Contractors who clad halls and cold stores need to pick sandwich panels off a stack and set them on roof or wall with the forklift already on site. Today that takes a crane and four people. They need a battery-powered vacuum lifting device that rides on the truck's forks and comes off within minutes, so that the truck can go back to pallets. On some sites the lifting head alone will hang from a crane.

From the seat, the driver tips the panel between upright and flat and corrects its place sideways. By hand, a helper turns it to face ahead or to either side, and round in its own plane, with a hold every 45°. EN 13155 applies: after any single failure in the holding system, the rest must still hold twice the panel's weight. Site fitters do the repairs.

The maker is a mid-sized lifting-gear firm that machines, welds, cuts, folds and paints, with suppliers for castings, forgings, mouldings, extrusions, electronics and hydraulics.

| Target or limit | Value |
|---|---|
| Yearly volume | 40 |
| Panel | 400 kg, to 6 m long and 100 mm thick, flat faces |
| Forks | 120 × 45 mm, 1,400 mm long, at 720 mm centres; also sections to 150 × 60 mm |
| Tip, upright to flat | 90° |
| Sideways correction | at least 150 mm each way |
| Turning the loaded head to face another way | at most 150 N, 1 m from its axis |
| Push on a held panel's end | 250 N |
| Panel's centre ahead of the fork faces | at most 3,000 mm |
| Device mass | at most 500 kg |
| Device height | at most 2,500 mm |
| Holding without power | 5 min |
| Supply | on board, 24 V, up to 950 W; 40 panels in 8 h |
| Weather | rain, IP23 |
| Factory cost | at most €18,000 |

**Design reasoning**

**What the panel asks for**

A 400 kg panel weighs 3.92 kN, so what survives a failure must hold 7.85 kN. Its centre lies 50 mm beyond the pads' faces. A 250 N push at the end of a 6 m panel gives 250 × 3 = 750 N·m. I allow 244 kg for everything beyond the swivel, an estimate until it is weighed.

**Design decisions**

1. **Two sleeves take the forks.** A frame hooked to the truck's carriage would bring the load closer, but the truck's two heavy forks would have to come off each time. The sleeves are 212 × 84 mm inside, and 200 × 72 mm at the clamps, so 150 × 60 blades pass. One M16 screw clamps each blade.

2. **Eight pads work as two circuits of four.** Inside its seal a pad has about 61,400 mm². At -0.65 bar that gives 4.0 kN, or 16 kN for four. With friction of 0.5 they hold 8.0 kN on an upright panel. Three pads a circuit would hold 6.0 kN and fail. Red serves the outer four and blue the inner four. Each pad has 25 mm of spring travel and cants 3°, to follow an uneven panel.

3. **The swivel stands 1,820 mm ahead of the sleeves' mouths.** Facing sideways with its rails upright, the head reaches 513 mm back from the swivel. That leaves 1,820 − 513 − 1,230 = 77 mm to the sleeves' ends, which is all the boom could lose. The panel's centre is then 1,820 + 337 + 50 + 300 = 2,507 mm ahead of the fork faces.

4. **A slanted boom with struts carries it.** An upright mast at the carriage's front edge would see 8.6 kN·m at its foot, a couple of 78 kN across a 110 mm tube. The slanted boom's foot and front strut stand 305 mm apart, so 11.2 kN·m about the foot puts at most 43 kN along the strut, which leans at 60°. The 110 × 70 × 5 tube is worst just above that strut: (400 × 1.36 + 244 × 1.05) × 9.81 = 7.9 kN·m, over 46,800 mm³, is 169 MPa. Twice the panel makes it (800 × 1.36 + 244 × 1.05) × 9.81 = 13.2 kN·m, or 282 MPa. S355 yields at 355.

5. **The boom's carriage slides sideways.** Four acetal blocks run in two milled channels. The overhang puts about 23 kN on the front pair and 16 kN on the rear. At friction of 0.15, greased, they resist with 5.8 kN. With the relief valve at 8.9 MPa, a 40/22 cylinder pulls 876 mm² × 8.9 MPa = 7.8 kN before seal friction, and moves the carriage 150 mm each way.

6. **The head hangs on a stiff pin.** On a 1 m chain, a 250 N push would move head and panel 40 mm, and they would swing. A 60 mm pin runs in two bronze bushes 140 mm apart. Its 1.7 kN·m gives 80 MPa. With friction of 0.12, turning takes about 115 N·m, so a helper can do it. Hand turning here and at the rails saves two drives, which the cost aim favours. Sprung pins lock both, every 45°.

7. **A cylinder inside the column tips the head.** A motor and gearbox at the pivot would need a brake; the cylinder needs only a load-holding valve. Panel and traverse ask about 1.5 kN·m. A 50 mm bore at 8.9 MPa gives 17.5 kN, and at the shortest lever of 97 mm that is 1.7 kN·m before seal friction. The 211 mm stroke gives 90°.

8. **The traverse turns on a hollow spindle.** Two roller bearings 46 mm apart share the overhang. The front one takes about 33 kN, against a static rating near 175 kN, to be confirmed by the supplier. Both circuits pass through the spindle in a rotary union. A vent between their seals lets a worn ring leak to the air, never into the other circuit.

9. **The column is the frame, the cabinet a cover.** Two 10 mm plates and two webs form a box against twist. Two steel trays bolted to it carry batteries, pumps and power pack, so the aluminium cabinet carries only small fittings, such as lamps, gauges and switches, and the charger. Two pins part the head from the boom, and a row of holes in the column takes a crane eye.

10. **Power and lines.** Two 12 V, 40 Ah batteries hold 960 Wh. Forty panels at 40 s of hydraulics take 356 Wh, and pumps running a fifth of 8 h take 192 Wh. Each circuit has its own pump, check valve, 3 l reservoir and fuse. The valves latch, so they stay at suction without power. Two oil hoses and the control cable run inside the boom, then in one conduit across the swivel. An energy chain takes the cable across the side shift. A spring reel brings the pendant to the driver.

**Making forty a year**

- Plates and sheet: laser cut, and folded where needed. There are no press tools to pay for.
- Frames: sawn S355 hollow section, welded. Most bores that must line up are finished after welding.
- Pins, spindle and bushes: turned. The spindle's bearing seat is ground.
- Guide channels, slide blocks, pad plates and union body: milled.
- Pad treads: 320 a year justify the one rubber mould.
- Bought: cylinders, power pack, pumps, valves, bearings, reel, pendant, connectors and seals.

**Putting it together**

1. Weld and coat the frames with their bores masked, then press in the bushes and fit the bearings.
2. Hang the yoke in the boom's tip and screw on its cap.
3. Slide the carriage in from the left, close the channels' ends and pin the shift cylinder. Then fit the post with its plug, reel and pendant.
4. Pin the tilt cylinder's upper eye to the column. Fit the trays and their equipment, then cabinet and door.
5. Build the traverse onto the head, then pin the head to the column and to the tilt cylinder.
6. Join the head to the yoke with two pins, and plug in two oil couplings and one connector.
7. Grease, bleed, set the relief valve with an ammeter on the hydraulic motor, and test each vacuum circuit alone.

For service, the whole back of the cabinet comes off as a door, and the slides' grease nipples stand on the carriage's deck. Ways drilled down through deck and webs lead to the blocks, as nipples in the webs would be reached only from below, under raised forks.

**Check against the brief**

The model that follows doesn't show five changes yet: more pads, a stiffer column, a boot round the tilt cylinder, a crane eye that reaches further forward and a pendant for crane use. They hold up its release.

| Target | Verdict |
|---|---|
| 40 a year | Met: one mould, otherwise general machines |
| 400 kg panel | To be tested with a proof load; boom, swivel pin and drives hold by calculation: the tilt needs its 1.5 kN·m near upright, where the lever is at least 112 mm and gives 17.5 × 0.112 = 2.0 kN·m before seal friction |
| Twice the load after a failure | Missed until one circuit is shown to hold enough on wet panels: 8.0 against 7.85 kN at a friction of 0.5, which a wet panel may not reach |
| Forks | Met, to 150 × 60 |
| Off within minutes | To be tested: off the forks the device can't stand upright, but tipped flat, with the head facing ahead and the rails lengthways, it can rest on its pads, as its centre of mass then lies between their rows. Whether it rests steadily and the seals bear it is to be tested too |
| Crane use | Holes provided, but missed with the panel upright: the loaded head's centre of mass lies (400 × 387 + 244 × 77) / 644 = 270 mm ahead of the swivel's axis, the foremost hole only 88 mm, so the panel would lean. The eye, not in the model yet, must reach further forward. To tip there, the head also needs a pendant of its own, as the only one stays on the truck. Then eye and balance to be tested |
| Tip 90° | Met, with a long panel lying across the truck; lengthways it would strike the truck |
| Sideways 150 mm | Met, 150 |
| Turning force 150 N | About 115 N; to be tested |
| Holds every 45° | Met with the head facing ahead, with play; to the side the rails must stay upright |
| Push of 250 N | Swivel lock pin at 50 MPa in shear; missed in the column, where some 300 MPa exceeds half of 355; to be stiffened, then tested |
| Panel's centre 3,000 mm | Met, 2,507 upright and 2,522 at most, as it tips |
| Mass 500 kg | Budget 400 kg; my sum of the assemblies is 444 kg, before more pads and a stiffer column; to be weighed |
| Height 2,500 mm | Met, 2,200 with the rails upright and about 2,390 at most, as they turn |
| 5 min without power | To be tested |
| 24 V, 950 W | Rated powers add up to 800 + 120 + 19 + 6 = 945 W with one motion at a time. At 12 MPa the hydraulic motor may draw up to 45 A, or 1,080 W, where 950 − 145 = 805 W are left for it. So the relief valve is set to 8.9 MPa: in proportion, the motor then draws 1,080 × 8.9 / 12 = 801 W. To be tested; if it draws more, the valve can go down towards the 6.8 MPa that the tilt needs before seal friction |
| 40 panels in 8 h | About 550 of 960 Wh for hydraulics and pumps; to be tested |
| IP23 | Missed, as the cabinet is open below, through the column, to more than 12.5 mm. A flexible boot round the tilt cylinder must close it; its fixing and folds have still to be worked out, for a swing of about 30 mm at the cabinet's floor. Then to be tested |
| €18,000 | Not costed; hand turning, cut plate and stock tube serve it |

**Trade-offs, and what must change**

- The friction reserve is only 2 %. Friction must be measured on wet panels, and pads added on the middle plates, and enlarged only if that falls short, until one circuit holds 7.85 kN at that value, at a cost in mass. Six a circuit do so down to a friction of 7.85 / (6 × 4.0) = 0.33.
- With the head to one side and the shift fully that way, a stroke of 200 mm each way would put the centre of mass about 376 mm off the middle. One sleeve, at 360 mm, would then carry everything. So the stroke is 150 mm each way: 376 − 50 × 644 / 844 = 338 mm keeps the centre just between the sleeves, to be confirmed by weighing, as added pads move it out again. One fork still carries (360 + 338) / 720 = 97 %, so the truck's remaining capacity, and each fork's, must be checked for this case.
- The traverse turns all the way round only with the head facing ahead. Facing sideways, it would strike the sleeves. So would a panel that reaches more than 590 mm back from the swivel, so a long panel must then stand on end. Does that suit the buyer? Room for the traverse alone to turn would need 1,230 + 1,195 + 687 = 3,112 mm to the panel's centre.
- Play at the swivel's lock lets the end of a 6 m panel move about 30 mm each way.
- I estimate that a push on the panel's end twists the column by about 1°, with some 300 MPa in one weld corner. Lifting gear must bear twice its load without yielding, so the corner must be stiffened to stay below half of 355 MPa, which adds mass. Which web or plate does it, a calculation of the whole column has to show. That corner gets strain gauges on the first unit.

design.py (build123d, millimetres) builds the pieces and their assembly, and ends with product, the parts list, where each made piece names the folder of its shop programs. Its other words: bodies: what moves as one, the first standing still; joins: how the copies of a body hold; joints: a tree, each at 0 in the pose drawn; stops: copies that meet at the end of a range; loops: pins that close a linkage; couples: gears, screws, belts and cables; followers: pushed along until they touch; springs: their two ends; cables: drawn only; order: each copy with the way it comes from, and how far; show: about six seconds of the product at work; stands: false if it is held, hung or bolted down; mounted: what a wall, door or bench holds; part_of: the larger machine; carries: the load of its use; yearly: how many are made in a year; spec: the ratings, loads, sizes and flows of such a product; turn: leaves its place by turning; drives: what moves each axis; tools: tool points with their payload. Part 1 of 5:

FILE: design.py
"""Vacuum lifter for sandwich panels, with its fork adapter; the basic unit stands swivelled to the truck's right."""

import math

from build123d import *


# Threads
PITCH = {3: 0.5, 4: 0.7, 5: 0.8, 6: 1, 8: 1.25, 10: 1.5, 12: 1.75, 16: 2}
CLEAR = {3: 3.2, 4: 4.5, 5: 5.5, 6: 6.6, 8: 9, 10: 11, 12: 13.5}
TAPPED = {5: (13, 16), 6: (16, 20), 10: (22, 27)}  # blind holes: thread and drill depth
G14, G14_PITCH, G14_CORE, G14_DEPTH = 13.16, 1.337, 11.8, 11  # ISO 228 G1/4
G18, G18_PITCH, G18_CORE, G18_DEPTH = 9.73, 0.907, 8.8, 9  # ISO 228 G1/8
PANEL_THREAD, PANEL_HOLE = 22, 22.5  # IEC 60947-5-1 operators
CLINCH_HOLE, STANDOFF_HOLE, STUD_D, STUD_L, RIVET_NUT_D, GAUGE_HOLE = 6.4, 4.2, 4, 15, 9, 13.5
LEAD_IN = 0.5
VENT_D = 6  # in closed weldments

# Fork sleeves
DECK_Z = 1074  # the sleeves' tops above the lowest pads' edges
ADAPTER_W = 940
SLEEVE_L, SLEEVE_W, SLEEVE_H, SLEEVE_NOSE = 1230, 220, 96, 100
SLEEVE_Y = (ADAPTER_W - SLEEVE_W) / 2
DECK_T, TROUGH_T, TROUGH_R = 8, 4, 5
CLAMP_X, CLAMP_W, CLAMP_PLAY = 89, 74, 2
STIRRUP_H, STIRRUP_T, STIRRUP_R, BRIDGE_T = 90, 10, 20, 15
FORK_W, FORK_T, FORK_L, FORK_OUT = 120, 45, 1400, 300  # ISO 2328 fork blade
FORK_Z, FORK_HEEL = DECK_Z - STIRRUP_H + STIRRUP_T, CLAMP_X - CLAMP_W / 2
FORK_SLOPE = (DECK_Z - DECK_T - FORK_Z - FORK_T) / (FORK_L - FORK_OUT - FORK_HEEL)  # the blade bears on the stirrup and, with its tip, under the deck
CLAMP_Z = FORK_Z + FORK_T + (CLAMP_W / 2 + 6.5) * FORK_SLOPE
CLAMP_SCREW_L, CLAMP_SPIGOT_D, CLAMP_SPIGOT_L = 120, 12, 18
HANDLE_D, HANDLE_L = 20, 90
BEAD_W, BEAD_H, STITCH_L, STITCH_X, STITCH_PITCH, TUBE_STITCH_L = 8, 2.5, 105, 145, 325, 60

# Guide frame
FRAME_X0, FRAME_X1, FRAME_H = 168, 763, 80
SIDE_TUBE_W, SIDE_TUBE_T = 100, 5
GUIDE_L, GUIDE_W, GUIDE_T = ADAPTER_W - 2 * SIDE_TUBE_W, 45, 10
GUIDE_Z = DECK_Z + FRAME_H / 2
GUIDE_END_T, GUIDE_END_HOLE = 6, (GUIDE_T / 2, 22)
SHIFT, SHIFT_X, SHIFT_Z = 150, 520, DECK_Z + 142  # keeps the centre of mass between the sleeves
SHIFT_ROD_Y, SHIFT_GLAND_Y, SHIFT_BASE_Y = -420, -120, 300
SHIFT_BORE, SHIFT_ROD_D, SHIFT_BARREL_D, SHIFT_PORTS = 40, 22, 50, (-92, 245)
LUG_SADDLE, LUG_T, LUG_GAP, LUG_R = 4, 12, 28, 22
SMALL_PIN, LARGE_PIN, PIN_PLAY, PIN_THREAD_L = 20, 25, 0.15, 26

# Reel post, reel, plug and pendant
POST_X, POST_W, POST_T, POST_TOP, POST_VENT_Z, POST_VENT_D = 841, 50, 3, DECK_Z + 670, DECK_Z + 237, 18
FOOT_L, FOOT_W, FOOT_T = 90, 134, 12
FOOT_HOLES = [(x, y) for x in (-27, 27) for y in (-48, 48)]
POST_BACK = POST_X - POST_W / 2
REEL_PAD_W, REEL_PAD_H, POST_PAD_T = 84, 150, 10
REEL_HOLES = [(y, z) for y in (-29, 29) for z in (-62, 62)]
REEL_PIVOT, REEL_SWING, REEL_PLATE_T = (768, -350, DECK_Z + 595), 16, 7
REEL_D, REEL_W, REEL_CORE_D, REEL_REACH, REEL_OUTER_Y = 400, 186, 250, 308, -108
REEL_SCREWS, REEL_SCREW_R, REEL_SCREW_ANGLE = 5, 118, 29
CORD_D, CORD_Y, CORD_Z, MOUTH_REACH = 17, -35, 28, 607
LEAD_D, LEAD_TIE = 13, (348, -290, DECK_Z + 424)
PENDANT_REACH, PENDANT_DROP, CORD_BEND = 772, 164, 70
PENDANT_W, PENDANT_H, PENDANT_LID, PENDANT_BASE, BUTTON_PITCH = 80, 285, 48, 28, 38
PLUG_Z, PLUG_PAD_W, PLUG_PAD_H = DECK_Z + 358, 54, 96
PLUG_HOLES = [(y, z) for y in (-20, 20) for z in (-41, 41)]  # surface housing of a size 10 B rectangular connector

# Carriage
CARRIAGE_X0, CARRIAGE_X1, CARRIAGE_T = 205, 728, 10
CARRIAGE_REAR_W, CARRIAGE_FRONT_W, CARRIAGE_WAIST = 215, 240, 150
CARRIAGE_Z = DECK_Z + FRAME_H + 2
CARRIAGE_TOP = CARRIAGE_Z + CARRIAGE_T
SLIDER_L, SLIDER_H, SLIDER_T, SLIDER_Y, SLIDER_PLAY = 100, 59.2, 35, 115, 0.6  # the blocks run greased in the milled track
SHIM_T, GREASE_WAY_D = 2, 5  # shims of 0.5 to 4 set the play to the frame's span as welded
WEB_W, WEB_H, WEB_T = 330, 76, 15
WEB_INSET = GUIDE_T + SLIDER_PLAY + SLIDER_T + SHIM_T
WEB_X0, WEB_X1 = FRAME_X0 + WEB_INSET, FRAME_X1 - WEB_INSET
STUB_D, STUB_L, STUB_SPIGOT_D, STUB_SPIGOT_L, STUB_SPREAD = 25, 35, 22, 12, (-25, 25)
SPINE_W, SPINE_H, SPINE_T = 80, 60, 4
SPINE_L = WEB_X1 - WEB_X0 - 2 * WEB_T
OUTRIGGER_Y, OUTRIGGER_T, OUTRIGGER_GAP = 110, 10, 54
WELD_GAP = 0.4  # in a cut hole round a welded spigot

# Energy chain, which takes the control cable across the side shift
CHAIN_X, CHAIN_Y, CHAIN_W, CHAIN_H, CHAIN_STRAND = 781, 140, 26, 20, SHIFT / 2 + 20
CHAIN_END_L, CHAIN_END_T, CHAIN_SCREWS = 40, 2, (-30, -12)
CHAIN_TRAY_W, CHAIN_TRAY_T = 50, 4
LINE_D, CLIP_T, CLIP_REACH, TRAY_CLIP_Y, DECK_CLIP = 11, 2, 16, -200, (680, 55)

# Boom
BOOM_W, BOOM_H, BOOM_T, BOOM_ANGLE, BOOM_FOOT_X, ARM_Z = 70, 110, 5, 40, 312, DECK_Z + 913
BOOM_L = (ARM_Z - CARRIAGE_TOP) / math.sin(math.radians(BOOM_ANGLE))
KNEE_X = BOOM_FOOT_X + BOOM_L * math.cos(math.radians(BOOM_ANGLE))
GUSSET_LEG, GUSSET_END, GUSSET_T = 165, 35, 6
LINE_HOLE, BOOM_INLET, ARM_OUTLET = 40, 230, 180  # a hose's end passes beside the other two lines
BOOM_DRAIN, BOOM_DRAIN_D = 18, 8  # lets rain out just above the foot's weld
CONDUIT_D, CONDUIT_FLANGE_T, CONDUIT_SCREW_X, BUNDLE_D = 34.5, 3, 28, 28  # corrugated conduit NW29, round the three lines
STRUT_X, STRUT_W, STRUT_H, STRUT_T, STRUT_LEAN = 640, 40, 50, 3, 30
STRUT_RISE = (STRUT_X - BOOM_FOOT_X) * math.tan(math.radians(BOOM_ANGLE))
STRUT_L = STRUT_RISE / math.cos(math.radians(STRUT_LEAN))
STRUT_Y = BOOM_W / 2 + STRUT_RISE * math.tan(math.radians(STRUT_LEAN))
PROP_X, PROP_W, PROP_T, PROP_ANGLE = 617, 50, 3, 60
PROP_L = ((PROP_X - BOOM_FOOT_X) * math.sin(math.radians(BOOM_ANGLE)) - BOOM_H / 2) / math.sin(math.radians(PROP_ANGLE - BOOM_ANGLE))

# Swivel
SWIVEL_X, BLOCK_L, BLOCK_W, BLOCK_H = 1820, 110, 90, 170
BLOCK_Z = ARM_Z - BOOM_H / 2
ARM_L = SWIVEL_X - BLOCK_L / 2 - KNEE_X
SWIVEL_D, SWIVEL_SEAT, SWIVEL_BUSH_L, SWIVEL_FLANGE_D, SWIVEL_FLANGE_T = 60, 68, 30, 82, 4
DISC_D, TOP_DISC_T, YOKE_DISC_T, DISC_GAP, SWIVEL_INDEX_R = 210, 10, 20, 2, 78
STOP_PIN_D, STOP_PIN_L = 20, 24
SWIVEL_HEAD_D, SWIVEL_HEAD_T, SWIVEL_SPIGOT_D, SWIVEL_FILLET = 100, 12, 76, 6
YOKE_TOP = BLOCK_Z - TOP_DISC_T - DISC_GAP
SWIVEL_PIN_L = BLOCK_Z + BLOCK_H + SWIVEL_FLANGE_T - YOKE_TOP
SWIVEL_CAP_D, SWIVEL_CAP_T, SWIVEL_CAP_R = 86, 12, 18
CHEEK_T, COUPLING_Y, COUPLING_Z = 12, 90, DECK_Z + 735
COUPLING_HEAD_D, COUPLING_HEAD_L, LOOP_D, LOOP_H, LOOP_W, LOOP_R, LINCH_D = 36, 12, 6, 78, 36, 9, 6
RUNNING_PLAY, PRESS = 0.16, 0.08  # a bush's bore closes by 0.06 as it is pressed in
GREASE_THREAD, GREASE_OFFSET = 7.5, 23  # M6 nipples

# Index pins of swivel and rotation
INDEX_D, INDEX_HOLE, INDEX_TRAVEL, INDEX_OUT, INDEX_IN, INDEX_SHANK = 16, 17, 15, 12, 26, 8
INDEX_GUIDE_D, INDEX_GUIDE_L, INDEX_BORE_L = 30, 76, 62
INDEX_SPRING = dict(wire=1.5, outer=15, active_coils=7, free_length=50, fitted_length=INDEX_BORE_L - INDEX_IN)
LEVER_L, LEVER_T, LEVER_H, LEVER_HEEL, LEVER_PIN_D, LEVER_SLOT_W, LEVER_SLOT_END = 100, 15, 10, 16, 4, INDEX_SHANK + 0.4, 5
CAM_R, CAM_OFFSET, CAM_LIFT = 16.5, 7.5, 14
CAM_REST = CAM_R - CAM_OFFSET

# Basic unit: y and z from here on are measured from the swivel's axis at the hub's height
HUB_Z = DECK_Z + 26
CABINET_W, CABINET_Z0, CABINET_Z1, CABINET_FRONT, CABINET_BACK, CABINET_T, CABINET_R = 830, 158, 662, -85, 169, 3, 4
DOOR_Y, DOOR_DEPTH, DOOR_T, DOOR_R, DOOR_PLAY = 178, 46, 2, 2.5, 1.5
DOOR_SCREW_Y, DOOR_SCREW_Z, GASKET_W, GASKET_T, ACCESS_HOLE = 140, (300, 520), 20, 10, 11.5
GRIP_X, GRIP_Z, GRIP_SPAN, GRIP_OUT, GRIP_D = 330, 300, 120, 36, 12
LAMP_X, LAMP_Y = 350, 20
CABINET_SCREWS = [(-390, 545), (-390, 440), (-390, 350), (-272, 296), (142, 613), (243, 636), (142, 478), (130, 330), (183, 330)]
CABINET_BOLTS = [(-302, 296), (289, 478)]
CHARGER_Y, CHARGER_Z, CHARGER_H, CHARGER_OUT, CHARGER_FLANGE, CHARGER_T = 75, 409, 294, 72, 55, 2
CHARGER_WALL_SCREWS, CHARGER_SCREWS, CHARGER_LEAD = [(y, z) for y in (32, 56) for z in (-95, 95)], [(58, z) for z in (-35, 35)], (98, 450)
CHARGER_SLOT_Y, CHARGER_SLOT_Z, CHARGER_SLOT, CHARGER_SEAM_Z = 46, (-136, 26, 40, 136), (24, 4), 33

# Column, tilt cylinder and tilt head
COLUMN_GAP, COLUMN_T, COLUMN_FRONT, COLUMN_BACK, TIE_T, SILL_T, INLET_Y = 128, 10, -81, 128, 5, 4, 10
COLUMN_W = COLUMN_GAP + 2 * COLUMN_T
REAR_WEB_Y, REAR_WEB_H, SILL_TAB_W, SILL_TAB_H = 118, 350, 40, 16
BULKHEAD_Y, BULKHEAD_Z, BULKHEAD_H, BULKHEAD_T, LINE_X, ROOF_HOLE = 115, 735, 40, 5, (-42, 0, 42), 25  # oil, control cable, oil
OIL_THREAD, SOCKET_THREAD, BULKHEAD_TAIL = 14, 20, 24  # M14x1.5 and M20x1.5
EAR_W, EAR_TOP, EYE_Z, EYE_D, EYE_Y = 120, 792, 760, 22, (-88, -53, -18, 17, 52)
PIVOT_Y, PIVOT_Z, PIVOT_BOSS_R, CRANK = -66, -100, 32, 106
TILT_TOP_Y, TILT_TOP_Z, TILT_BORE, TILT_ROD_D, TILT_BARREL_D = 80, 486, 50, 25, 60
COLUMN_PINS = [(PIVOT_Y, PIVOT_Z), (TILT_TOP_Y, TILT_TOP_Z), (-COUPLING_Y, COUPLING_Z - HUB_Z), (COUPLING_Y, COUPLING_Z - HUB_Z)]
TILT_OPEN = math.hypot(TILT_TOP_Y - PIVOT_Y - CRANK, TILT_TOP_Z - PIVOT_Z + CRANK)
TILT_STROKE = TILT_OPEN - math.hypot(TILT_TOP_Y - PIVOT_Y - CRANK, TILT_TOP_Z - PIVOT_Z - CRANK)
TILT_LEAN = math.degrees(math.asin((TILT_TOP_Y - PIVOT_Y - CRANK) / TILT_OPEN))
PIVOT_TUBE_D, PIVOT_SEAT, PIVOT_BUSH_L, PIVOT_FLANGE_D, PIVOT_FLANGE_T = 50, 32, 25, 42, 3
PIVOT_TUBE_L = COLUMN_GAP - 2 * PIVOT_FLANGE_T - 1.2
KEEL_T, KEEL_END_R, CRANK_SEAT, CRADLE_T = 20, 28, 23, 15
HOUSING_D, HOUSING_L, HOUSING_Y, HOUSING_LIP = 120, 97, -116, 3
BEARING_D, BEARING_OD, BEARING_W, BEARING_STEP, BEARING_SEAT = 60, 95, 46, 0.5, 60.01  # roller bearing NNF 5012 on a k5 seat; its outer ring stands back by the step
BEARING_Y = [HOUSING_Y + HOUSING_LIP - BEARING_STEP + k * BEARING_W for k in (0, 1)]
COVER_H, COVER_T, COVER_SCREW_R, LOCKNUT_D, LOCKNUT_T = 25, 9, 54, 80, 13.4  # GUK M60x2
COVER_Y = HOUSING_Y + HOUSING_L + COVER_H
SPINDLE_FLANGE_D, SPINDLE_FLANGE_T, SPINDLE_BORE, SPINDLE_PILOT_D, SPINDLE_BOLT_R = 160, 12, 38, 70, 65
RING_D, RING_T, RAIL_BACK = 170, 15, -162

# Rotary union, centred by a turn of the traverse before its screws are tightened
UNION_D, UNION_L, UNION_BORE, UNION_BORE_L, UNION_FLANGE_T, UNION_SCREW_Z = 52, 60, 36, 50, 5, 48
UNION_RED, UNION_VENT, UNION_BLUE, UNION_VENT_D = 15, 30, 44.5, 2  # heights
UNION_PORTS = [(135, UNION_RED), (225, UNION_RED), (45, UNION_BLUE), (315, UNION_BLUE)]  # angle and height
UNION_RECESS_D, UNION_RECESSES, UNION_RAMP = 37.6, [(UNION_RED, 11), (UNION_VENT, UNION_VENT_D + 1)], 1.5  # the seals pass the holes untouched
SHOULDER_D, SHOULDER_L, SHOULDER_THREAD, STEM_FLOAT = 6, 25, 9.5, 0.3  # the stem floats on three ISO 7379 screws, and follows the body's bore
STEM_REACH = COVER_Y - RAIL_BACK
STEM_L, STEM_FLANGE_D, STEM_FLANGE_T, STEM_SCREW_R, STEM_PORT_D, STEM_PORT_Z = STEM_REACH + 39, 64, SHOULDER_L - STEM_FLOAT, 26, 6, 8
STEM_PASSAGE_X, STEM_PASSAGE_D, STEM_BLANK_L, STEM_BLANK_DEPTH = 7.5, 10.5, 10, 12.5  # closed by M12x1.5
STEM_SEALS, STEM_SEAL_D, STEM_SEAL_W = [STEM_REACH + height for height in (4.5, 25, 35)], 31.2, 4  # two between red and blue, with the vent between them
STEM_GROOVE, STEM_GROOVE_D, STEM_GROOVE_W = STEM_REACH + UNION_RED, 32, 8

# Traverse
OVER_PADS, PAD_L, PAD_W, PAD_R = 2200, 330, 250, 60
RAIL_W, RAIL_T, RAIL_L, RAIL_X = 60, 3, 1910, 250
RAIL_FRONT = RAIL_BACK - RAIL_W
CROSS_H, CROSS_T, CROSS_Z, CROSS_L = 50, 4, 203, 2 * RAIL_X - RAIL_W
HUB_W, HUB_H, HUB_T, HUB_INDEX_R = 520, 436, 8, 135
SPINDLE_Y = RAIL_BACK + HUB_T + RING_T
PAD_X, PAD_Z = 388, (OVER_PADS / 2 - PAD_L / 2, 495, -495, PAD_L / 2 - OVER_PADS / 2)
BAR_W, BAR_L = 35, 860
RAIL_SLEEVE_D, RAIL_SLEEVE_HOLE = 16, 16.5
SLOTTED_H, SLOTTED_T, SLOT_W, SLOT_Z, MIDDLE_PLATE_L, END_PLATE_L = 100, 10, 14.5, 34, 170, 200
SLOTTED_Y = RAIL_FRONT - BAR_W - SLOTTED_T
PAD_T, PAD_RIM, PAD_RECESS, PAD_PORT = 22, 4, 6, 114
PAD_POCKET, PAD_BACK_RIM, PAD_RIB = 11, 8, 48
LINER_T, TREAD_PITCH, TREAD_W, TREAD_H = 8, 9, 5, 4
SEAL_W, SEAL_H = 14, 18  # the sponge gives a third before the tread bears

# Each pad floats on two stems in a short, loose guide, and cants every way against one spring between them
PAD_TRAVEL, PAD_CANT = 25, 3
PAD_STEM_D, PAD_STEM_THREAD, PAD_STEM_RELIEF, PAD_STEM_END, PAD_COLLAR_AF, PAD_COLLAR_T = 12, 15, 3.15, 14, 19, 5
PAD_GUIDE_W, PAD_GUIDE_T, PAD_GUIDE_BORE, PAD_CLAMP_X, PAD_WASHER_T, PAD_CLAMP_WASHER_T = 68, 6, 12.6, -28, 2, 4
PAD_Y = SLOTTED_Y - PAD_GUIDE_T - PAD_TRAVEL - PAD_COLLAR_T
PAD_STEM_L = SLOTTED_Y + SLOTTED_T - PAD_Y
PAD_SPRING = dict(wire=3, outer=40, active_coils=3, free_length=68, fitted_length=SLOTTED_Y - PAD_Y + PAD_POCKET)
PAD_SPRING_SEAT = PAD_SPRING["outer"] + 1

# Manifolds
MANIFOLD_L, MANIFOLD_H, MANIFOLD_T, MANIFOLD_GAP, GALLERY_L = 160, 32, 25, 1, 110
MANIFOLD_PORTS, MANIFOLD_SCREWS = (59, 101, 143), [(39, 11), (121, 11)]

# Inside the cabinet
TRAY_T, TRAY_R, TRAY_EDGE, TRAY_TOP, TRAY_FLANGE = 4, 4, 402, 654, 52
TRAY_Y, TRAY_Z = CABINET_FRONT + CABINET_T, 172
TRAY_FACE, TRAY_FLOOR = TRAY_Y + TRAY_T, TRAY_Z + TRAY_T
TRAY_BOLTS = [(-46, z) for z in (230, 410, 590)]
BATTERY_X, BATTERY_Y, BATTERY_SIZE, BATTERY_BOLT, BATTERY_BAR_T, BATTERY_BAR_W, BATTERY_ROD_L = 308, 26, (165, 197, 170), 86, 3, 30, 195
TANK_X, TANK_Y, TANK_W, TANK_T, TANK_L, TANK_END_T = -162, (-23, 79), 100, 3, 340, 10
TANK_TOP = TRAY_FLOOR + TANK_L + 2 * TANK_END_T
TANK_EARS, TANK_PORTS, TANK_SWITCH, DRAIN_HOLE = [(62, -34), (62, 34)], (27, -23), (10, 32), 17
OUTLETS, OUTLET_HOLE = [(-100, TANK_Y[1]), (-100, TANK_Y[0])], 15  # red, blue
VALVE_OUTLET_Z, NIPPLE_HEX, SENSOR_L, SENSOR_W, SENSOR_PORTS = 42, 6, 60, 30, (22, 40)
PUMP_X, PUMP_Z, PUMP_HOLES = -298, (412, 494), [(x, z) for x in (-70, 5) for z in (-32, 32)]
PACK_X, PACK_Y, PACK_HOLES = 152, 20, [(x, y) for x in (-45, 45) for y in (-70, 70)]
FUSE_X, FUSE_Z, FUSE_HOLE, FUSE_BASE_T = 310, (395, 432), 52, 4
PUMP_FOOT_T, ISOLATOR_AT = 3, (70, 420)
BOARD_X, BOARD_Z, BOARD_W, BOARD_H, BOARD_T, STANDOFF_L = 320, 545, 160, 160, 1.6, 14
BOARD_HOLES = [(x, y) for x in (-74, 74) for y in (-74, 74)]
BACKUP_AT, BACKUP_RIVETS = (-50, -33), [(12.3, -11.2), (25.8, 11.2), (39.3, -11.2)]  # PP3 holder
SOCKET_H = 12.8
SOCKETS = {  # the middle of each latching Mini-Fit socket on the board, and its poles; no two are alike
    "red circuit": (68, 42, 14), "blue circuit": (68, 2, 12), "door": (-68, 30, 10), "pendant": (20, 68, 8), "power pack": (40, -68, 6), "supply": (68, -52, 4), "green lamp": (-68, -2, 2),
}
GAUGES = [(-350, 430), (-265, 430)]
CONTROLS = {"stop": (310, 600), "sounder": (240, 600), "indicator": (372, 600), "selector": (275, 515), "release": (345, 515)}

EX, EY, EZ = Vector(1, 0, 0), Vector(0, 1, 0), Vector(0, 0, 1)
STANDING = (Align.CENTER, Align.CENTER, Align.MIN)
HANGING = (Align.CENTER, Align.CENTER, Align.MAX)


def outline(*corners, plane=Plane.XY):
    """A sketch through corners (x, y); a third number rounds that corner."""
    with BuildSketch(plane) as sketch:
        Polygon(*[corner[:2] for corner in corners], align=None)
        for x, y, *radius in corners:
            if radius:
                fillet(sketch.vertices().sort_by_distance((x, y, 0))[0], radius[0])
    return sketch.sketch


def profile(*corners):
    """The half section of a round piece through corners (diameter, z); a third number chamfers that corner."""
    places, points = [Vector(corner[0] / 2, corner[1]) for corner in corners], []
    for k, (place, corner) in enumerate(zip(places, corners)):
        neighbours = places[k - 1], places[(k + 1) % len(places)]
        points += [place + (other - place).normalized() * corner[2] for other in neighbours] if corner[2:] else [place]
    return outline(*[(point.X, point.Y) for point in points], plane=Plane.XZ)


def tube_section(w, h, wall):
    """EN 10219 hollow section across X."""
    with BuildSketch(Plane.YZ) as sketch:
        RectangleRounded(w, h, 2 * wall)
        RectangleRounded(w - 2 * wall, h - 2 * wall, wall, mode=Mode.SUBTRACT)
    return sketch.sketch


def mitre(x, angle):
    """The plane of a cut through the axis at x, which moves by tan(angle) for each mm of height."""
    return Plane((x, 0, 0), z_dir=(math.cos(math.radians(angle)), 0, -math.sin(math.radians(angle))))


def u_section(w, h, t, r, plane):
    """A bent U, w by h outside, with its back on the plane's x axis."""
    return outline((-w / 2, h), (-w / 2, 0, r + t), (w / 2, 0, r + t), (w / 2, h), (w / 2 - t, h), (w / 2 - t, t, r), (t - w / 2, t, r), (t - w / 2, h), plane=plane)


def l_section(a, b, t, r, plane):
    """A bent L with legs a and b outside, along the plane's x and y."""
    return outline((a, 0), (a, t), (t, t, r), (t, b), (0, b), (0, 0, r + t), plane=plane)


def blind_thread(d, core, depth, drilled):
    """What drill and tap take out, down from z = 0."""
    with BuildPart() as hole:
        revolve(profile((0, 0), (d, 0), (d, -depth), (core, -depth), (core, -drilled), (0, -drilled - 0.3 * core)), Axis.Z)
    return hole.part


def ring_of(radius, count, first=0):
    return [(radius * math.cos(math.radians(first + 360 * k / count)), radius * math.sin(math.radians(first + 360 * k / count))) for k in range(count)]


def at(point, z=EZ, x=None):
    """The place at a point, with a piece's z (and x) along those directions."""
    return Plane(origin=point, x_dir=x, z_dir=z).location


def pin_holes(places, d, z=0):
    """Reamed holes through the plate in hand, with a lead-in on its face at z."""
    with Locations(*[at((x, y, z), EZ if z else -EZ) for x, y in places]):
        return CounterSinkHole(d / 2, d / 2 + LEAD_IN, counter_sink_angle=90)


SWIVEL_LOCKS, ROTATION_LOCKS = ring_of(SWIVEL_INDEX_R, 8, -90)[:5], ring_of(HUB_INDEX_R, 8)  # every 45 degrees
SWIVEL_CAP_HOLES = ring_of(SWIVEL_CAP_R, 3)
SPINDLE_BOLTS = ring_of(SPINDLE_BOLT_R, 8, 22.5)
COVER_SCREWS = ring_of(COVER_SCREW_R, 4, 45)
STEM_SCREWS = ring_of(STEM_SCREW_R, 3, -90)  # one on top, so that their heads clear the tilt rod
CHAIN_HOLES = [(CHAIN_X, CHAIN_Y + y) for y in CHAIN_SCREWS]
GREASE_TAPS = [(x, y) for x in (WEB_X0 + WEB_T / 2, WEB_X1 - WEB_T / 2) for y in (-SLIDER_Y, SLIDER_Y)]  # in the carriage's deck, over its webs
TRAY_TAPS, DECK_TAPS = CHAIN_HOLES + [(CHAIN_X + CLIP_REACH, TRAY_CLIP_Y)], CHAIN_HOLES + [(DECK_CLIP[0], DECK_CLIP[1] + CLIP_REACH)]


# Fork sleeves and guide frame


def make_sleeve_trough():
    height, bend = SLEEVE_H - DECK_T, TROUGH_R + TROUGH_T
    with BuildPart() as part:
        extrude(u_section(SLEEVE_W, height, TROUGH_T, TROUGH_R, Plane.YZ), SLEEVE_L, dir=EX)
        nose = outline((SLEEVE_L - SLEEVE_NOSE, 0), (SLEEVE_L, 0), (SLEEVE_L, height), (SLEEVE_L - SLEEVE_NOSE, bend), plane=Plane.XZ)
        extrude(nose, SLEEVE_W, both=True, mode=Mode.SUBTRACT)
        with Locations((CLAMP_X, -SLEEVE_W / 2), (CLAMP_X, SLEEVE_W / 2)):  # windows for the stirrup
            Box(CLAMP_W + 2 * CLAMP_PLAY, 2 * (bend + TROUGH_T), height, align=STANDING, mode=Mode.SUBTRACT)
    return part.part


def make_sleeve_deck():
    with BuildPart() as part:
        with BuildSketch():
            Rectangle(SLEEVE_L, SLEEVE_W, align=(Align.MIN, Align.CENTER))
            with Locations((CLAMP_X, -SLEEVE_W / 2), (CLAMP_X, SLEEVE_W / 2)):
                Rectangle(CLAMP_W + 2 * CLAMP_PLAY, 2 * (STIRRUP_T + 1), mode=Mode.SUBTRACT)
        extrude(amount=DECK_T)
        with Locations((CLAMP_X, 0)):
            Hole(9)
        with Locations(*[(POST_X + x, y) for x, y in FOOT_HOLES]):  # M8: the post fits either sleeve
            Hole(4)
    return part.part


def make_clamp_stirrup():
    with BuildPart() as part:
        extrude(u_section(SLEEVE_W, STIRRUP_H, STIRRUP_T, STIRRUP_R, Plane.YZ), CLAMP_W / 2, both=True)
    return part.part


def make_clamp_bridge():
    with BuildPart() as part:
        with BuildSketch():
            RectangleRounded(CLAMP_W, SLEEVE_W, 2)
        extrude(amount=BRIDGE_T)
        Hole(8)  # M16
    return part.part


def make_clamp_screw():
    top = CLAMP_SCREW_L + CLAMP_SPIGOT_L
    with BuildPart() as part:
        revolve(profile((0, 0), (16, 0, 1.5), (16, CLAMP_SCREW_L), (CLAMP_SPIGOT_D - 0.1, CLAMP_SCREW_L), (CLAMP_SPIGOT_D - 0.1, top, LEAD_IN), (0, top)), Axis.Z)
    return part.part


def make_clamp_handle():
    with BuildPart() as part:
        Cylinder(HANDLE_D / 2, HANDLE_L, rotation=(0, 90, 0))
        Hole(CLAMP_SPIGOT_D / 2)
    return part.part


def make_guide_channel():  # milled from the solid
    half, inner = FRAME_H / 2, FRAME_H / 2 - GUIDE_T
    with BuildPart() as part:
        extrude(outline((-half, 0), (half, 0), (half, GUIDE_W), (inner, GUIDE_W), (inner, GUIDE_T), (-inner, GUIDE_T), (-inner, GUIDE_W), (-half, GUIDE_W), plane=Plane.YZ), GUIDE_L / 2, both=True)
        with Locations(*[at((GUIDE_L / 2, side * GUIDE_END_HOLE[1], GUIDE_END_HOLE[0]), EX) for side in (-1, 1)]):
            add(blind_thread(5, 4.2, *TAPPED[5]), mode=Mode.SUBTRACT)
    return part.part


def make_guide_end():  # keeps the carriage in when its cylinder is unpinned
    with BuildPart() as part:
        with BuildSketch():
            RectangleRounded(FRAME_H, GUIDE_W, 3, align=(Align.CENTER, Align.MIN))
            with Locations(*[(side * GUIDE_END_HOLE[1], GUIDE_END_HOLE[0]) for side in (-1, 1)]):
                Circle(CLEAR[5] / 2, mode=Mode.SUBTRACT)
        extrude(amount=GUIDE_END_T)
    return part.part


def make_side_tube():
    with BuildPart() as part:
        extrude(tube_section(SIDE_TUBE_W, FRAME_H, SIDE_TUBE_T), FRAME_X1 - FRAME_X0, dir=EX)
    return part.part


def make_rod_lug():  # straddles the side tube, and bears on both its walls
    foot, half = DECK_Z + FRAME_H - LUG_SADDLE - SHIFT_Z, SIDE_TUBE_W / 2
    with BuildPart() as part:
        extrude(outline((-half, foot), (half, foot), (LUG_R, LUG_R, LUG_R - 2), (-LUG_R, LUG_R, LUG_R - 2)), LUG_T)
        with BuildSketch():
            with Locations((0, GUIDE_Z - SHIFT_Z)):
                RectangleRounded(SIDE_TUBE_W, FRAME_H, 2 * SIDE_TUBE_T)
        extrude(amount=LUG_T, mode=Mode.SUBTRACT)
        Hole(SMALL_PIN / 2)
    return part.part


def make_chain_tray():  # bridges the sleeves
    with BuildPart() as part:
        with Locations((FRAME_X1 + 1, 0)):
            Box(CHAIN_TRAY_W, ADAPTER_W - 2 * SLEEVE_W, CHAIN_TRAY_T, align=(Align.MIN, Align.CENTER, Align.MIN))
        with Locations(*TRAY_TAPS):
            Hole(2)  # M4
    return part.part


def headed_pin(d, grip):
    """A pin with a hexagon head; its washer seats on the shoulder, flush with the lug."""
    shank, end = d - PIN_PLAY, -grip
    with BuildPart() as part:
        with BuildSketch():
            RegularPolygon((d + 11) // 6 * 3, 6, major_radius=False)
        extrude(amount=8)
        revolve(profile((0, 0), (shank, 0), (shank, end, LEAD_IN), (16, end), (16, end - PIN_THREAD_L, 1.5), (0, end - PIN_THREAD_L)), Axis.Z)  # ends in M16x1.5
    return part.part


def make_rod_pin():
    return headed_pin(SMALL_PIN, LUG_GAP + 2 * LUG_T)


def make_barrel_pin():
    return headed_pin(SMALL_PIN, OUTRIGGER_GAP + 2 * OUTRIGGER_T)


def make_column_pin():
    return headed_pin(LARGE_PIN, COLUMN_W)


# Reel post


def make_post():
    with BuildPart() as part:
        extrude(tube_section(POST_W, POST_W, POST_T), POST_TOP - DECK_Z - FOOT_T, dir=EX)
        with Locations((POST_VENT_Z - DECK_Z - FOOT_T, 0, POST_W / 2)):
            Hole(POST_VENT_D / 2, 2 * POST_T)
    return part.part


def make_post_foot():
    with BuildPart() as part:
        with BuildSketch():
            RectangleRounded(FOOT_L, FOOT_W, 5)
        extrude(amount=FOOT_T)
        with Locations(*FOOT_HOLES):
            Hole(CLEAR[8] / 2)
    return part.part


def make_reel_pad():
    with BuildPart() as part:
        with BuildSketch():
            RectangleRounded(REEL_PAD_W, REEL_PAD_H, 3)
        extrude(amount=POST_PAD_T)
        with Locations(*REEL_HOLES):
            Hole(4)  # M8
    return part.part


def make_plug_pad():
    with BuildPart() as part:
        with BuildSketch():
            RectangleRounded(PLUG_PAD_W, PLUG_PAD_H, 3)
        extrude(amount=POST_PAD_T)
        with Locations(*PLUG_HOLES):
            Hole(2.5)  # M5
    return part.part


# Carriage and boom


def make_carriage_deck():
    notch = LUG_GAP / 2 + LUG_T + 20  # passes the rod's lugs at full shift
    tip, root = CHAIN_X + CHAIN_W / 2 + 2, CHAIN_Y - CHAIN_END_L - 5
    tongue = [(CARRIAGE_X1, root, 10), (tip, root, 2), (tip, CHAIN_Y, 2), (CARRIAGE_X1, CHAIN_Y, 10)]  # draws the energy chain
    with BuildPart() as part:
        extrude(outline(
            (CARRIAGE_X0, -CARRIAGE_REAR_W, 10), (SHIFT_X - 3 * notch, -CARRIAGE_REAR_W, 10), (SHIFT_X - 2 * notch, -CARRIAGE_WAIST, 20), (SHIFT_X + notch, -CARRIAGE_WAIST, 20),
            (SHIFT_X + notch, -CARRIAGE_FRONT_W, 10), (CARRIAGE_X1, -CARRIAGE_FRONT_W, 10), *tongue, (CARRIAGE_X1, CARRIAGE_FRONT_W, 10), (SHIFT_X - 2 * notch, CARRIAGE_FRONT_W, 10),
            (SHIFT_X - 3 * notch, CARRIAGE_REAR_W, 10), (CARRIAGE_X0, CARRIAGE_REAR_W, 10)), CARRIAGE_T)
        with Locations(*DECK_TAPS):
            Hole(2)  # M4
        with Locations(*GREASE_TAPS):
            Hole(3)  # M6, greases a slide block
    return part.part


def make_carriage_web():
    top = CARRIAGE_Z - GUIDE_Z
    with BuildPart() as part:
        extrude(outline((-WEB_W / 2, top - WEB_H, 10), (WEB_W / 2, top - WEB_H, 10), (WEB_W / 2, top), (-WEB_W / 2, top)), WEB_T)
        with Locations(*[(y + spread, 0) for y in (-SLIDER_Y, SLIDER_Y) for spread in STUB_SPREAD]):
            Hole((STUB_SPIGOT_D + WELD_GAP) / 2)
        with Locations(*[at((y, 0, 0), -EZ) for y in (-SLIDER_Y, SLIDER_Y)]):  # grease comes down from the deck and leaves here, toward a slide block
            Hole(GREASE_WAY_D / 2, WEB_T / 2)
        with Locations(*[at((y, top, WEB_T / 2), EY) for y in (-SLIDER_Y, SLIDER_Y)]):
            Hole(GREASE_WAY_D / 2, top + GREASE_WAY_D)
    return part.part


def make_carriage_spine():
    with BuildPart() as part:
        extrude(tube_section(SPINE_W, SPINE_H, SPINE_T), SPINE_L, dir=EX)
        with Locations((SPINE_L / 2, 0, -SPINE_H / 2)):  # vent
            Hole(VENT_D / 2, 2 * SPINE_T)
    return part.part


def make_slider_stub():
    with BuildPart() as part:
        revolve(profile((0, -STUB_SPIGOT_L), (STUB_SPIGOT_D, -STUB_SPIGOT_L, 1), (STUB_SPIGOT_D, 0), (STUB_D - 0.5, 0), (STUB_D - 0.5, STUB_L, 1), (0, STUB_L)), Axis.Z)
    return part.part


def make_slide_block():
    with BuildPart() as part:
        Box(SLIDER_L, SLIDER_H, SLIDER_T, align=STANDING)
        chamfer(part.edges().filter_by(Axis.Z), 3)
        with Locations(*[(x, 0) for x in STUB_SPREAD]):
            Hole(STUB_D / 2)
        with Locations(at((0, 0, 0), -EZ)):  # grease goes from the carriage's web to both sliding faces
            Hole(GREASE_WAY_D / 2, SLIDER_T / 2)
        with Locations(at((0, 0, SLIDER_T / 2), EY)):
            Hole(GREASE_WAY_D / 2)
    return part.part


def make_slide_shim():
    with BuildPart() as part:
        with BuildSketch():
            RectangleRounded(SLIDER_L, SLIDER_H - 4, 3)
        extrude(amount=SHIM_T)
        with Locations(*[(x, 0) for x in STUB_SPREAD]):
            Hole(STUB_D / 2)
        Hole(GREASE_WAY_D / 2)
    return part.part


def make_outrigger():  # takes the far eye of the shift cylinder
    foot, edge = CARRIAGE_TOP - SHIFT_Z, OUTRIGGER_Y - SHIFT_BASE_Y
    with BuildPart() as part:
        extrude(outline((edge, foot), (-60, foot, 20), (26, -26, 22), (26, 26, 24), (edge + 90, 26, 20), (edge, foot + 20, 5)), OUTRIGGER_T)
        Hole(SMALL_PIN / 2)
    return part.part


def make_boom():
    with BuildPart() as part:
        extrude(tube_section(BOOM_W, BOOM_H, BOOM_T).moved(Pos(-BOOM_H, 0, 0)), BOOM_L + 2 * BOOM_H, dir=EX)
        split(bisect_by=mitre(0, BOOM_ANGLE - 90), keep=Keep.TOP)
        split(bisect_by=mitre(BOOM_L, BOOM_ANGLE / 2), keep=Keep.BOTTOM)
        with Locations(at((BOOM_INLET, BOOM_W / 2, 0), EY)):
            Hole(LINE_HOLE / 2, 2 * BOOM_T)
        with Locations(at((BOOM_DRAIN, BOOM_W / 2, 0), EY)):
            Hole(BOOM_DRAIN_D / 2, 2 * BOOM_T)
    return part.part


def make_boom_arm():
    with BuildPart() as part:
        extrude(tube_section(BOOM_W, BOOM_H, BOOM_T).moved(Pos(-BOOM_H, 0, 0)), ARM_L + BOOM_H, dir=EX)
        split(bisect_by=mitre(0, -BOOM_ANGLE / 2), keep=Keep.TOP)
        with Locations((ARM_OUTLET, 0, -BOOM_H / 2)):
            Hole(LINE_HOLE / 2, 2 * BOOM_T)
            with Locations((-CONDUIT_SCREW_X, 0), (CONDUIT_SCREW_X, 0)):
                Hole(2, 2 * BOOM_T)  # M4
    return part.part


def make_knee_gusset():
    along, across = Vector(-1, 0).rotate(Axis.Z, BOOM_ANGLE) * GUSSET_LEG, Vector(0, -1).rotate(Axis.Z, BOOM_ANGLE) * GUSSET_END
    with BuildPart() as part:
        extrude(outline((0, 0, 10), (along.X, along.Y, 4), (along.X + across.X, along.Y + across.Y, 4), (GUSSET_LEG, -GUSSET_END, 4), (GUSSET_LEG, 0, 4)), GUSSET_T)
    return part.part


def make_side_strut():
    with BuildPart() as part:
        extrude(tube_section(STRUT_W, STRUT_H, STRUT_T).moved(Pos(-STRUT_H, 0, 0)), STRUT_L + 2 * STRUT_H, dir=EX)
        split(bisect_by=mitre(0, -STRUT_LEAN), keep=Keep.TOP)
        split(bisect_by=mitre(STRUT_L, 90 - STRUT_LEAN), keep=Keep.BOTTOM)
        with Locations((STRUT_H, 0, -STRUT_H / 2)):  # vent
            Hole(VENT_D / 2, 2 * STRUT_T)
    return part.part


def make_front_strut():
    with BuildPart() as part:
        extrude(tube_section(PROP_W, PROP_W, PROP_T).moved(Pos(-PROP_W, 0, 0)), PROP_L + 3 * PROP_W, dir=EX)
        split(bisect_by=mitre(0, PROP_ANGLE - 90), keep=Keep.TOP)
        split(bisect_by=mitre(PROP_L, PROP_ANGLE - BOOM_ANGLE - 90), keep=Keep.BOTTOM)
        with Locations((PROP_W, 0, -PROP_W / 2)):  # vent
            Hole(VENT_D / 2, 2 * PROP_T)
    return part.part


# Swivel and yoke


def make_swivel_block():
    with BuildPart() as part:
        Box(BLOCK_L, BLOCK_W, BLOCK_H, align=STANDING)
        Hole(SWIVEL_SEAT / 2)
        chamfer(part.edges().filter_by(GeomType.CIRCLE), LEAD_IN)
        with Locations(at((BLOCK_L / 2, 0, BLOCK_H / 2), EX)):  # grease, between the bushes
            add(blind_thread(6, 5, GREASE_THREAD, (BLOCK_L - SWIVEL_SEAT) / 2 + 2), mode=Mode.SUBTRACT)
    return part.part


def flanged_bush(bore, seat, length, flange_d, flange_t):
    """Flange above z = 0, seat below."""
    with BuildPart() as part:
        revolve(profile((bore, -length, LEAD_IN), (seat + PRESS, -length, 1), (seat + PRESS, 0), (flange_d, 0), (flange_d, flange_t, LEAD_IN), (bore, flange_t, LEAD_IN)), Axis.Z)
    return part.part


def make_swivel_bush():
    return flanged_bush(SWIVEL_D, SWIVEL_SEAT, SWIVEL_BUSH_L, SWIVEL_FLANGE_D, SWIVEL_FLANGE_T)


def make_boom_disc():
    with BuildPart() as part:
        Cylinder(DISC_D / 2, TOP_DISC_T, align=STANDING)
        Hole(SWIVEL_FLANGE_D / 2 + 1)
        with Locations((0, SWIVEL_INDEX_R)):
            Hole((INDEX_GUIDE_D + WELD_GAP) / 2)
        with BuildSketch():  # the stop pin's track
            SlotArc(Edge.make_circle(SWIVEL_INDEX_R, start_angle=180.5, end_angle=359.5), STOP_PIN_D + 2)
        extrude(amount=TOP_DISC_T, mode=Mode.SUBTRACT)
    return part.part


def make_yoke_disc():
    with BuildPart() as part:
        Cylinder(DISC_D / 2, YOKE_DISC_T, align=STANDING)
        Hole((SWIVEL_SPIGOT_D + WELD_GAP) / 2)
        pin_holes(SWIVEL_LOCKS, INDEX_HOLE, YOKE_DISC_T)
        with Locations((-SWIVEL_INDEX_R, 0)):
            Hole((STOP_PIN_D + WELD_GAP) / 2)
    return part.part


def make_stop_pin():  # plug welded from below
    with BuildPart() as part:
        Cylinder(STOP_PIN_D / 2, STOP_PIN_L, align=HANGING)
    return part.part


def make_swivel_pin():  # the yoke's disc lies on its head, which an 8 fillet goes round
    journal, neck, foot = SWIVEL_D - RUNNING_PLAY, -YOKE_DISC_T, -YOKE_DISC_T - SWIVEL_HEAD_T
    with BuildPart() as part:
        revolve(profile((0, foot), (SWIVEL_HEAD_D, foot, 1), (SWIVEL_HEAD_D, neck), (SWIVEL_SPIGOT_D, neck), (SWIVEL_SPIGOT_D, 0, LEAD_IN), (journal, 0), (journal, SWIVEL_PIN_L, 1), (0, SWIVEL_PIN_L)), Axis.Z)
        fillet(part.edges().filter_by(GeomType.CIRCLE).sort_by_distance((0, 0, 0))[0], SWIVEL_FILLET)
        with Locations(*[(x, y, SWIVEL_PIN_L) for x, y in SWIVEL_CAP_HOLES]):
            add(blind_thread(10, 8.5, *TAPPED[10]), mode=Mode.SUBTRACT)
    return part.part


def make_swivel_cap():  # carries the basic unit on the upper bush
    with BuildPart() as part:
        revolve(profile((0, 0), (SWIVEL_CAP_D, 0, LEAD_IN), (SWIVEL_CAP_D, SWIVEL_CAP_T, 1), (0, SWIVEL_CAP_T)), Axis.Z)
        with Locations(*SWIVEL_CAP_HOLES):
            Hole(CLEAR[10] / 2)
    return part.part


def make_yoke_cheek():
    top, side, horn = YOKE_TOP - YOKE_DISC_T - COUPLING_Z, COUPLING_Y + 36, CABINET_FRONT - 7
    with BuildPart() as part:
        extrude(outline((-55, top), (-side, 25, 40), (-side, -35, 60), (horn - 16, -125, 5), (horn, -125, 5), (horn, -36, 8), (side, -36, 25), (side, 25, 40), (55, top)), CHEEK_T)
        with Locations((-COUPLING_Y, 0), (COUPLING_Y, 0)):
            Hole(LARGE_PIN / 2)
    return part.part


YOKE_W = COLUMN_W + 2 + 2 * CHEEK_T
LINCH_AT = YOKE_W + 3.5


def make_coupling_pin():
    shank, end = LARGE_PIN - 3 * PIN_PLAY, -LINCH_AT - 12
    with BuildPart() as part:
        revolve(profile((0, COUPLING_HEAD_L), (COUPLING_HEAD_D, COUPLING_HEAD_L, 1), (COUPLING_HEAD_D, 0), (shank, 0), (shank, end, 3), (0, end)), Axis.Z)
        with Locations(at((0, 0, -LINCH_AT), EX)):
            Hole(LINCH_D / 2)
    return part.part


def make_pin_loop():
    with BuildPart() as part:
        with BuildLine() as path:
            FilletPolyline((0, COUPLING_HEAD_D / 2), (0, LOOP_H / 2), (LOOP_W, LOOP_H / 2), (LOOP_W, -LOOP_H / 2), (0, -LOOP_H / 2), (0, -COUPLING_HEAD_D / 2), radius=LOOP_R)
        with BuildSketch(Plane((0, COUPLING_HEAD_D / 2, 0), z_dir=EY)):
            Circle(LOOP_D / 2)
        sweep(path=path.line)
    return part.part


def make_index_guide():
    with BuildPart() as part:
        revolve(profile((INDEX_D, 0, LEAD_IN), (INDEX_GUIDE_D, 0, 1), (INDEX_GUIDE_D, INDEX_GUIDE_L, 1), (INDEX_SHANK + 0.5, INDEX_GUIDE_L), (INDEX_SHANK + 0.5, INDEX_BORE_L), (INDEX_D, INDEX_BORE_L)), Axis.Z)
    return part.part


def make_index_pin():
    head, stop, eye = INDEX_D - 2 * PIN_PLAY, INDEX_BORE_L - INDEX_TRAVEL, INDEX_GUIDE_L + CAM_REST
    with BuildPart() as part:
        revolve(profile((0, -INDEX_OUT), (head, -INDEX_OUT, 1.5), (head, INDEX_IN), (11.6, INDEX_IN), (11.6, stop), (INDEX_SHANK, stop), (INDEX_SHANK, eye + 6, 1), (0, eye + 6)), Axis.Z)
        with Locations(at((0, 0, eye), EY)):
            Hole(LEVER_PIN_D / 2)
    return part.part


def make_index_lever():  # a forked eccentric: half a turn draws the pin, and its flat then holds it out
    flat = CAM_REST + CAM_LIFT
    with BuildPart() as part:
        with BuildSketch():
            with Locations((0, CAM_OFFSET)):
                Circle(CAM_R)
            with Locations((0, flat)):
                Rectangle(2 * CAM_R, CAM_R, align=(Align.CENTER, Align.MIN), mode=Mode.SUBTRACT)
            Rectangle(2 * CAM_R, 4 * CAM_R, align=(Align.MAX, Align.CENTER), mode=Mode.INTERSECT)
            add(outline((0, -CAM_REST), (LEVER_L, -CAM_REST, 4), (LEVER_L, LEVER_H - CAM_REST, 4), (LEVER_HEEL, LEVER_H - CAM_REST, 10), (LEVER_HEEL, flat, 4), (0, flat)))
        extrude(amount=LEVER_T / 2, both=True)
        with BuildSketch(Plane.XZ):
            with Locations((LEVER_SLOT_END - CAM_R, 0)):
                SlotCenterToCenter(2 * CAM_R, LEVER_SLOT_W)
        extrude(amount=flat, both=True, mode=Mode.SUBTRACT)
        Hole(LEVER_PIN_D / 2 + 0.1)
    return part.part


def coil_spring(wire, outer, fitted_length, **_):
    with BuildPart() as part:
        Cylinder(outer / 2, fitted_length, align=STANDING)
        Hole(outer / 2 - wire)
    return part.part


def make_index_spring():
    return coil_spring(**INDEX_SPRING)


# Column and tilt head


def make_column_plate():
    r, shoulder = PIVOT_BOSS_R, CABINET_Z1 + 8
    with BuildPart() as part:
        extrude(outline(
            (PIVOT_Y - r, PIVOT_Z - r, r - 1), (PIVOT_Y + r - 4, PIVOT_Z - r, r - 1), (50, CABINET_Z0 + SILL_T, 10), (COLUMN_BACK, CABINET_Z0 + SILL_T, 5), (COLUMN_BACK, EAR_TOP - 45, 30), (EAR_W - 45, EAR_TOP, 30),
            (-EAR_W, EAR_TOP, 28), (-EAR_W, shoulder, 15), (COLUMN_FRONT, shoulder, 5), (COLUMN_FRONT, CABINET_Z0 - 20, 30)), COLUMN_T)
        with BuildSketch():  # windows for hoses and for lightness
            with Locations((14, 578)):
                RectangleRounded(72, 96, 20)
            with Locations((34, 342)):
                RectangleRounded(112, 160, 30)
        extrude(amount=COLUMN_T, mode=Mode.SUBTRACT)
        with Locations(*COLUMN_PINS):
            Hole(LARGE_PIN / 2)
        with Locations(*[(y, EYE_Z) for y in EYE_Y]):  # the crane eye's settings
            Hole(EYE_D / 2)
        with Locations(*TRAY_BOLTS):
            Hole(4)  # M8
    return part.part


def make_column_web():
    with BuildPart() as part:
        Box(COLUMN_GAP, CABINET_Z1 - CABINET_Z0 - TIE_T - 20, TIE_T, align=(Align.CENTER, Align.MAX, Align.MIN))
    return part.part


def make_column_rear_web():  # closes the column to a box against the swivel's torque, ends below the hoses, and holds the sill by a tab
    half = [(SILL_TAB_W / 2, 0), (SILL_TAB_W / 2, SILL_TAB_H, 5), (COLUMN_GAP / 2, SILL_TAB_H), (COLUMN_GAP / 2, REAR_WEB_H)]
    with BuildPart() as part:
        extrude(outline(*half, *[(-x, *rest) for x, *rest in reversed(half)]), TIE_T)
    return part.part


def make_column_tie():  # closes the roof between and behind the column's plates
    half = [(COLUMN_GAP / 2, COLUMN_FRONT), (COLUMN_GAP / 2, COLUMN_BACK + 0.5), (COLUMN_W / 2, COLUMN_BACK + 0.5), (COLUMN_W / 2, CABINET_BACK)]
    with BuildPart() as part:
        extrude(outline(*half, *[(-x, y) for x, y in reversed(half)]), TIE_T)
        with Locations(*[(x, INLET_Y) for x in LINE_X]):
            Hole(ROOF_HOLE / 2)
    return part.part

def make_column_bulkhead():  # holds the couplings at which the basic unit parts from the adapter
    with BuildPart() as part:
        Box(COLUMN_GAP, BULKHEAD_H, BULKHEAD_T, align=STANDING)
        for x, d in zip(LINE_X, (OIL_THREAD, SOCKET_THREAD, OIL_THREAD)):
            with Locations((x, 0)):
                Hole((d + 0.5) / 2)
    return part.part


def make_column_sill():  # carries the door's gasket across the column, behind the tilt cylinder's swing
    with BuildPart() as part:
        with Locations((0, REAR_WEB_Y)):
            Box(COLUMN_W, CABINET_BACK - REAR_WEB_Y, SILL_T, align=(Align.CENTER, Align.MIN, Align.MIN))
    return part.part


def make_head_housing():
    with BuildPart() as part:
        revolve(profile((BEARING_OD - 8, 0), (HOUSING_D, 0, 1), (HOUSING_D, HOUSING_L, 1), (BEARING_OD, HOUSING_L, 1), (BEARING_OD, HOUSING_LIP), (BEARING_OD - 8, HOUSING_LIP)), Axis.Z)
        with Locations(*[(x, y, HOUSING_L) for x, y in COVER_SCREWS]):
            add(blind_thread(6, 5, *TAPPED[6]), mode=Mode.SUBTRACT)
    return part.part


def make_head_keel():  # the crank of the tilt, about the pivot
    front, top = HOUSING_Y + CRADLE_T - PIVOT_Y, -HOUSING_D / 2 - PIVOT_Z
    slant = KEEL_END_R * math.sqrt(2)
    with BuildPart() as part:
        extrude(outline((front, top), (front, -30, 20), (CRANK, -CRANK - slant, KEEL_END_R - 1), (CRANK + slant, -CRANK, KEEL_END_R - 1), (58, -18, 30), (HOUSING_Y + HOUSING_L - PIVOT_Y, top)), KEEL_T)
        Hole((PIVOT_TUBE_D + WELD_GAP) / 2)
        pin_holes([(CRANK, -CRANK)], CRANK_SEAT, KEEL_T)
    return part.part


def make_head_cradle():  # carries the index pin
    r = HOUSING_D / 2
    with BuildPart() as part:
        extrude(outline((-r + 4, -34, 2), (-r + 4, -78, 10), (-24, PIVOT_Z - 15, 10), (24, PIVOT_Z - 15, 10), (HUB_INDEX_R + 30, -22, 20), (HUB_INDEX_R + 30, 30, 24), (40, 42), (0, -34)), CRADLE_T)
        Hole(r + WELD_GAP / 2)
        with Locations((HUB_INDEX_R, 0)):
            Hole((INDEX_GUIDE_D + WELD_GAP) / 2)
    return part.part
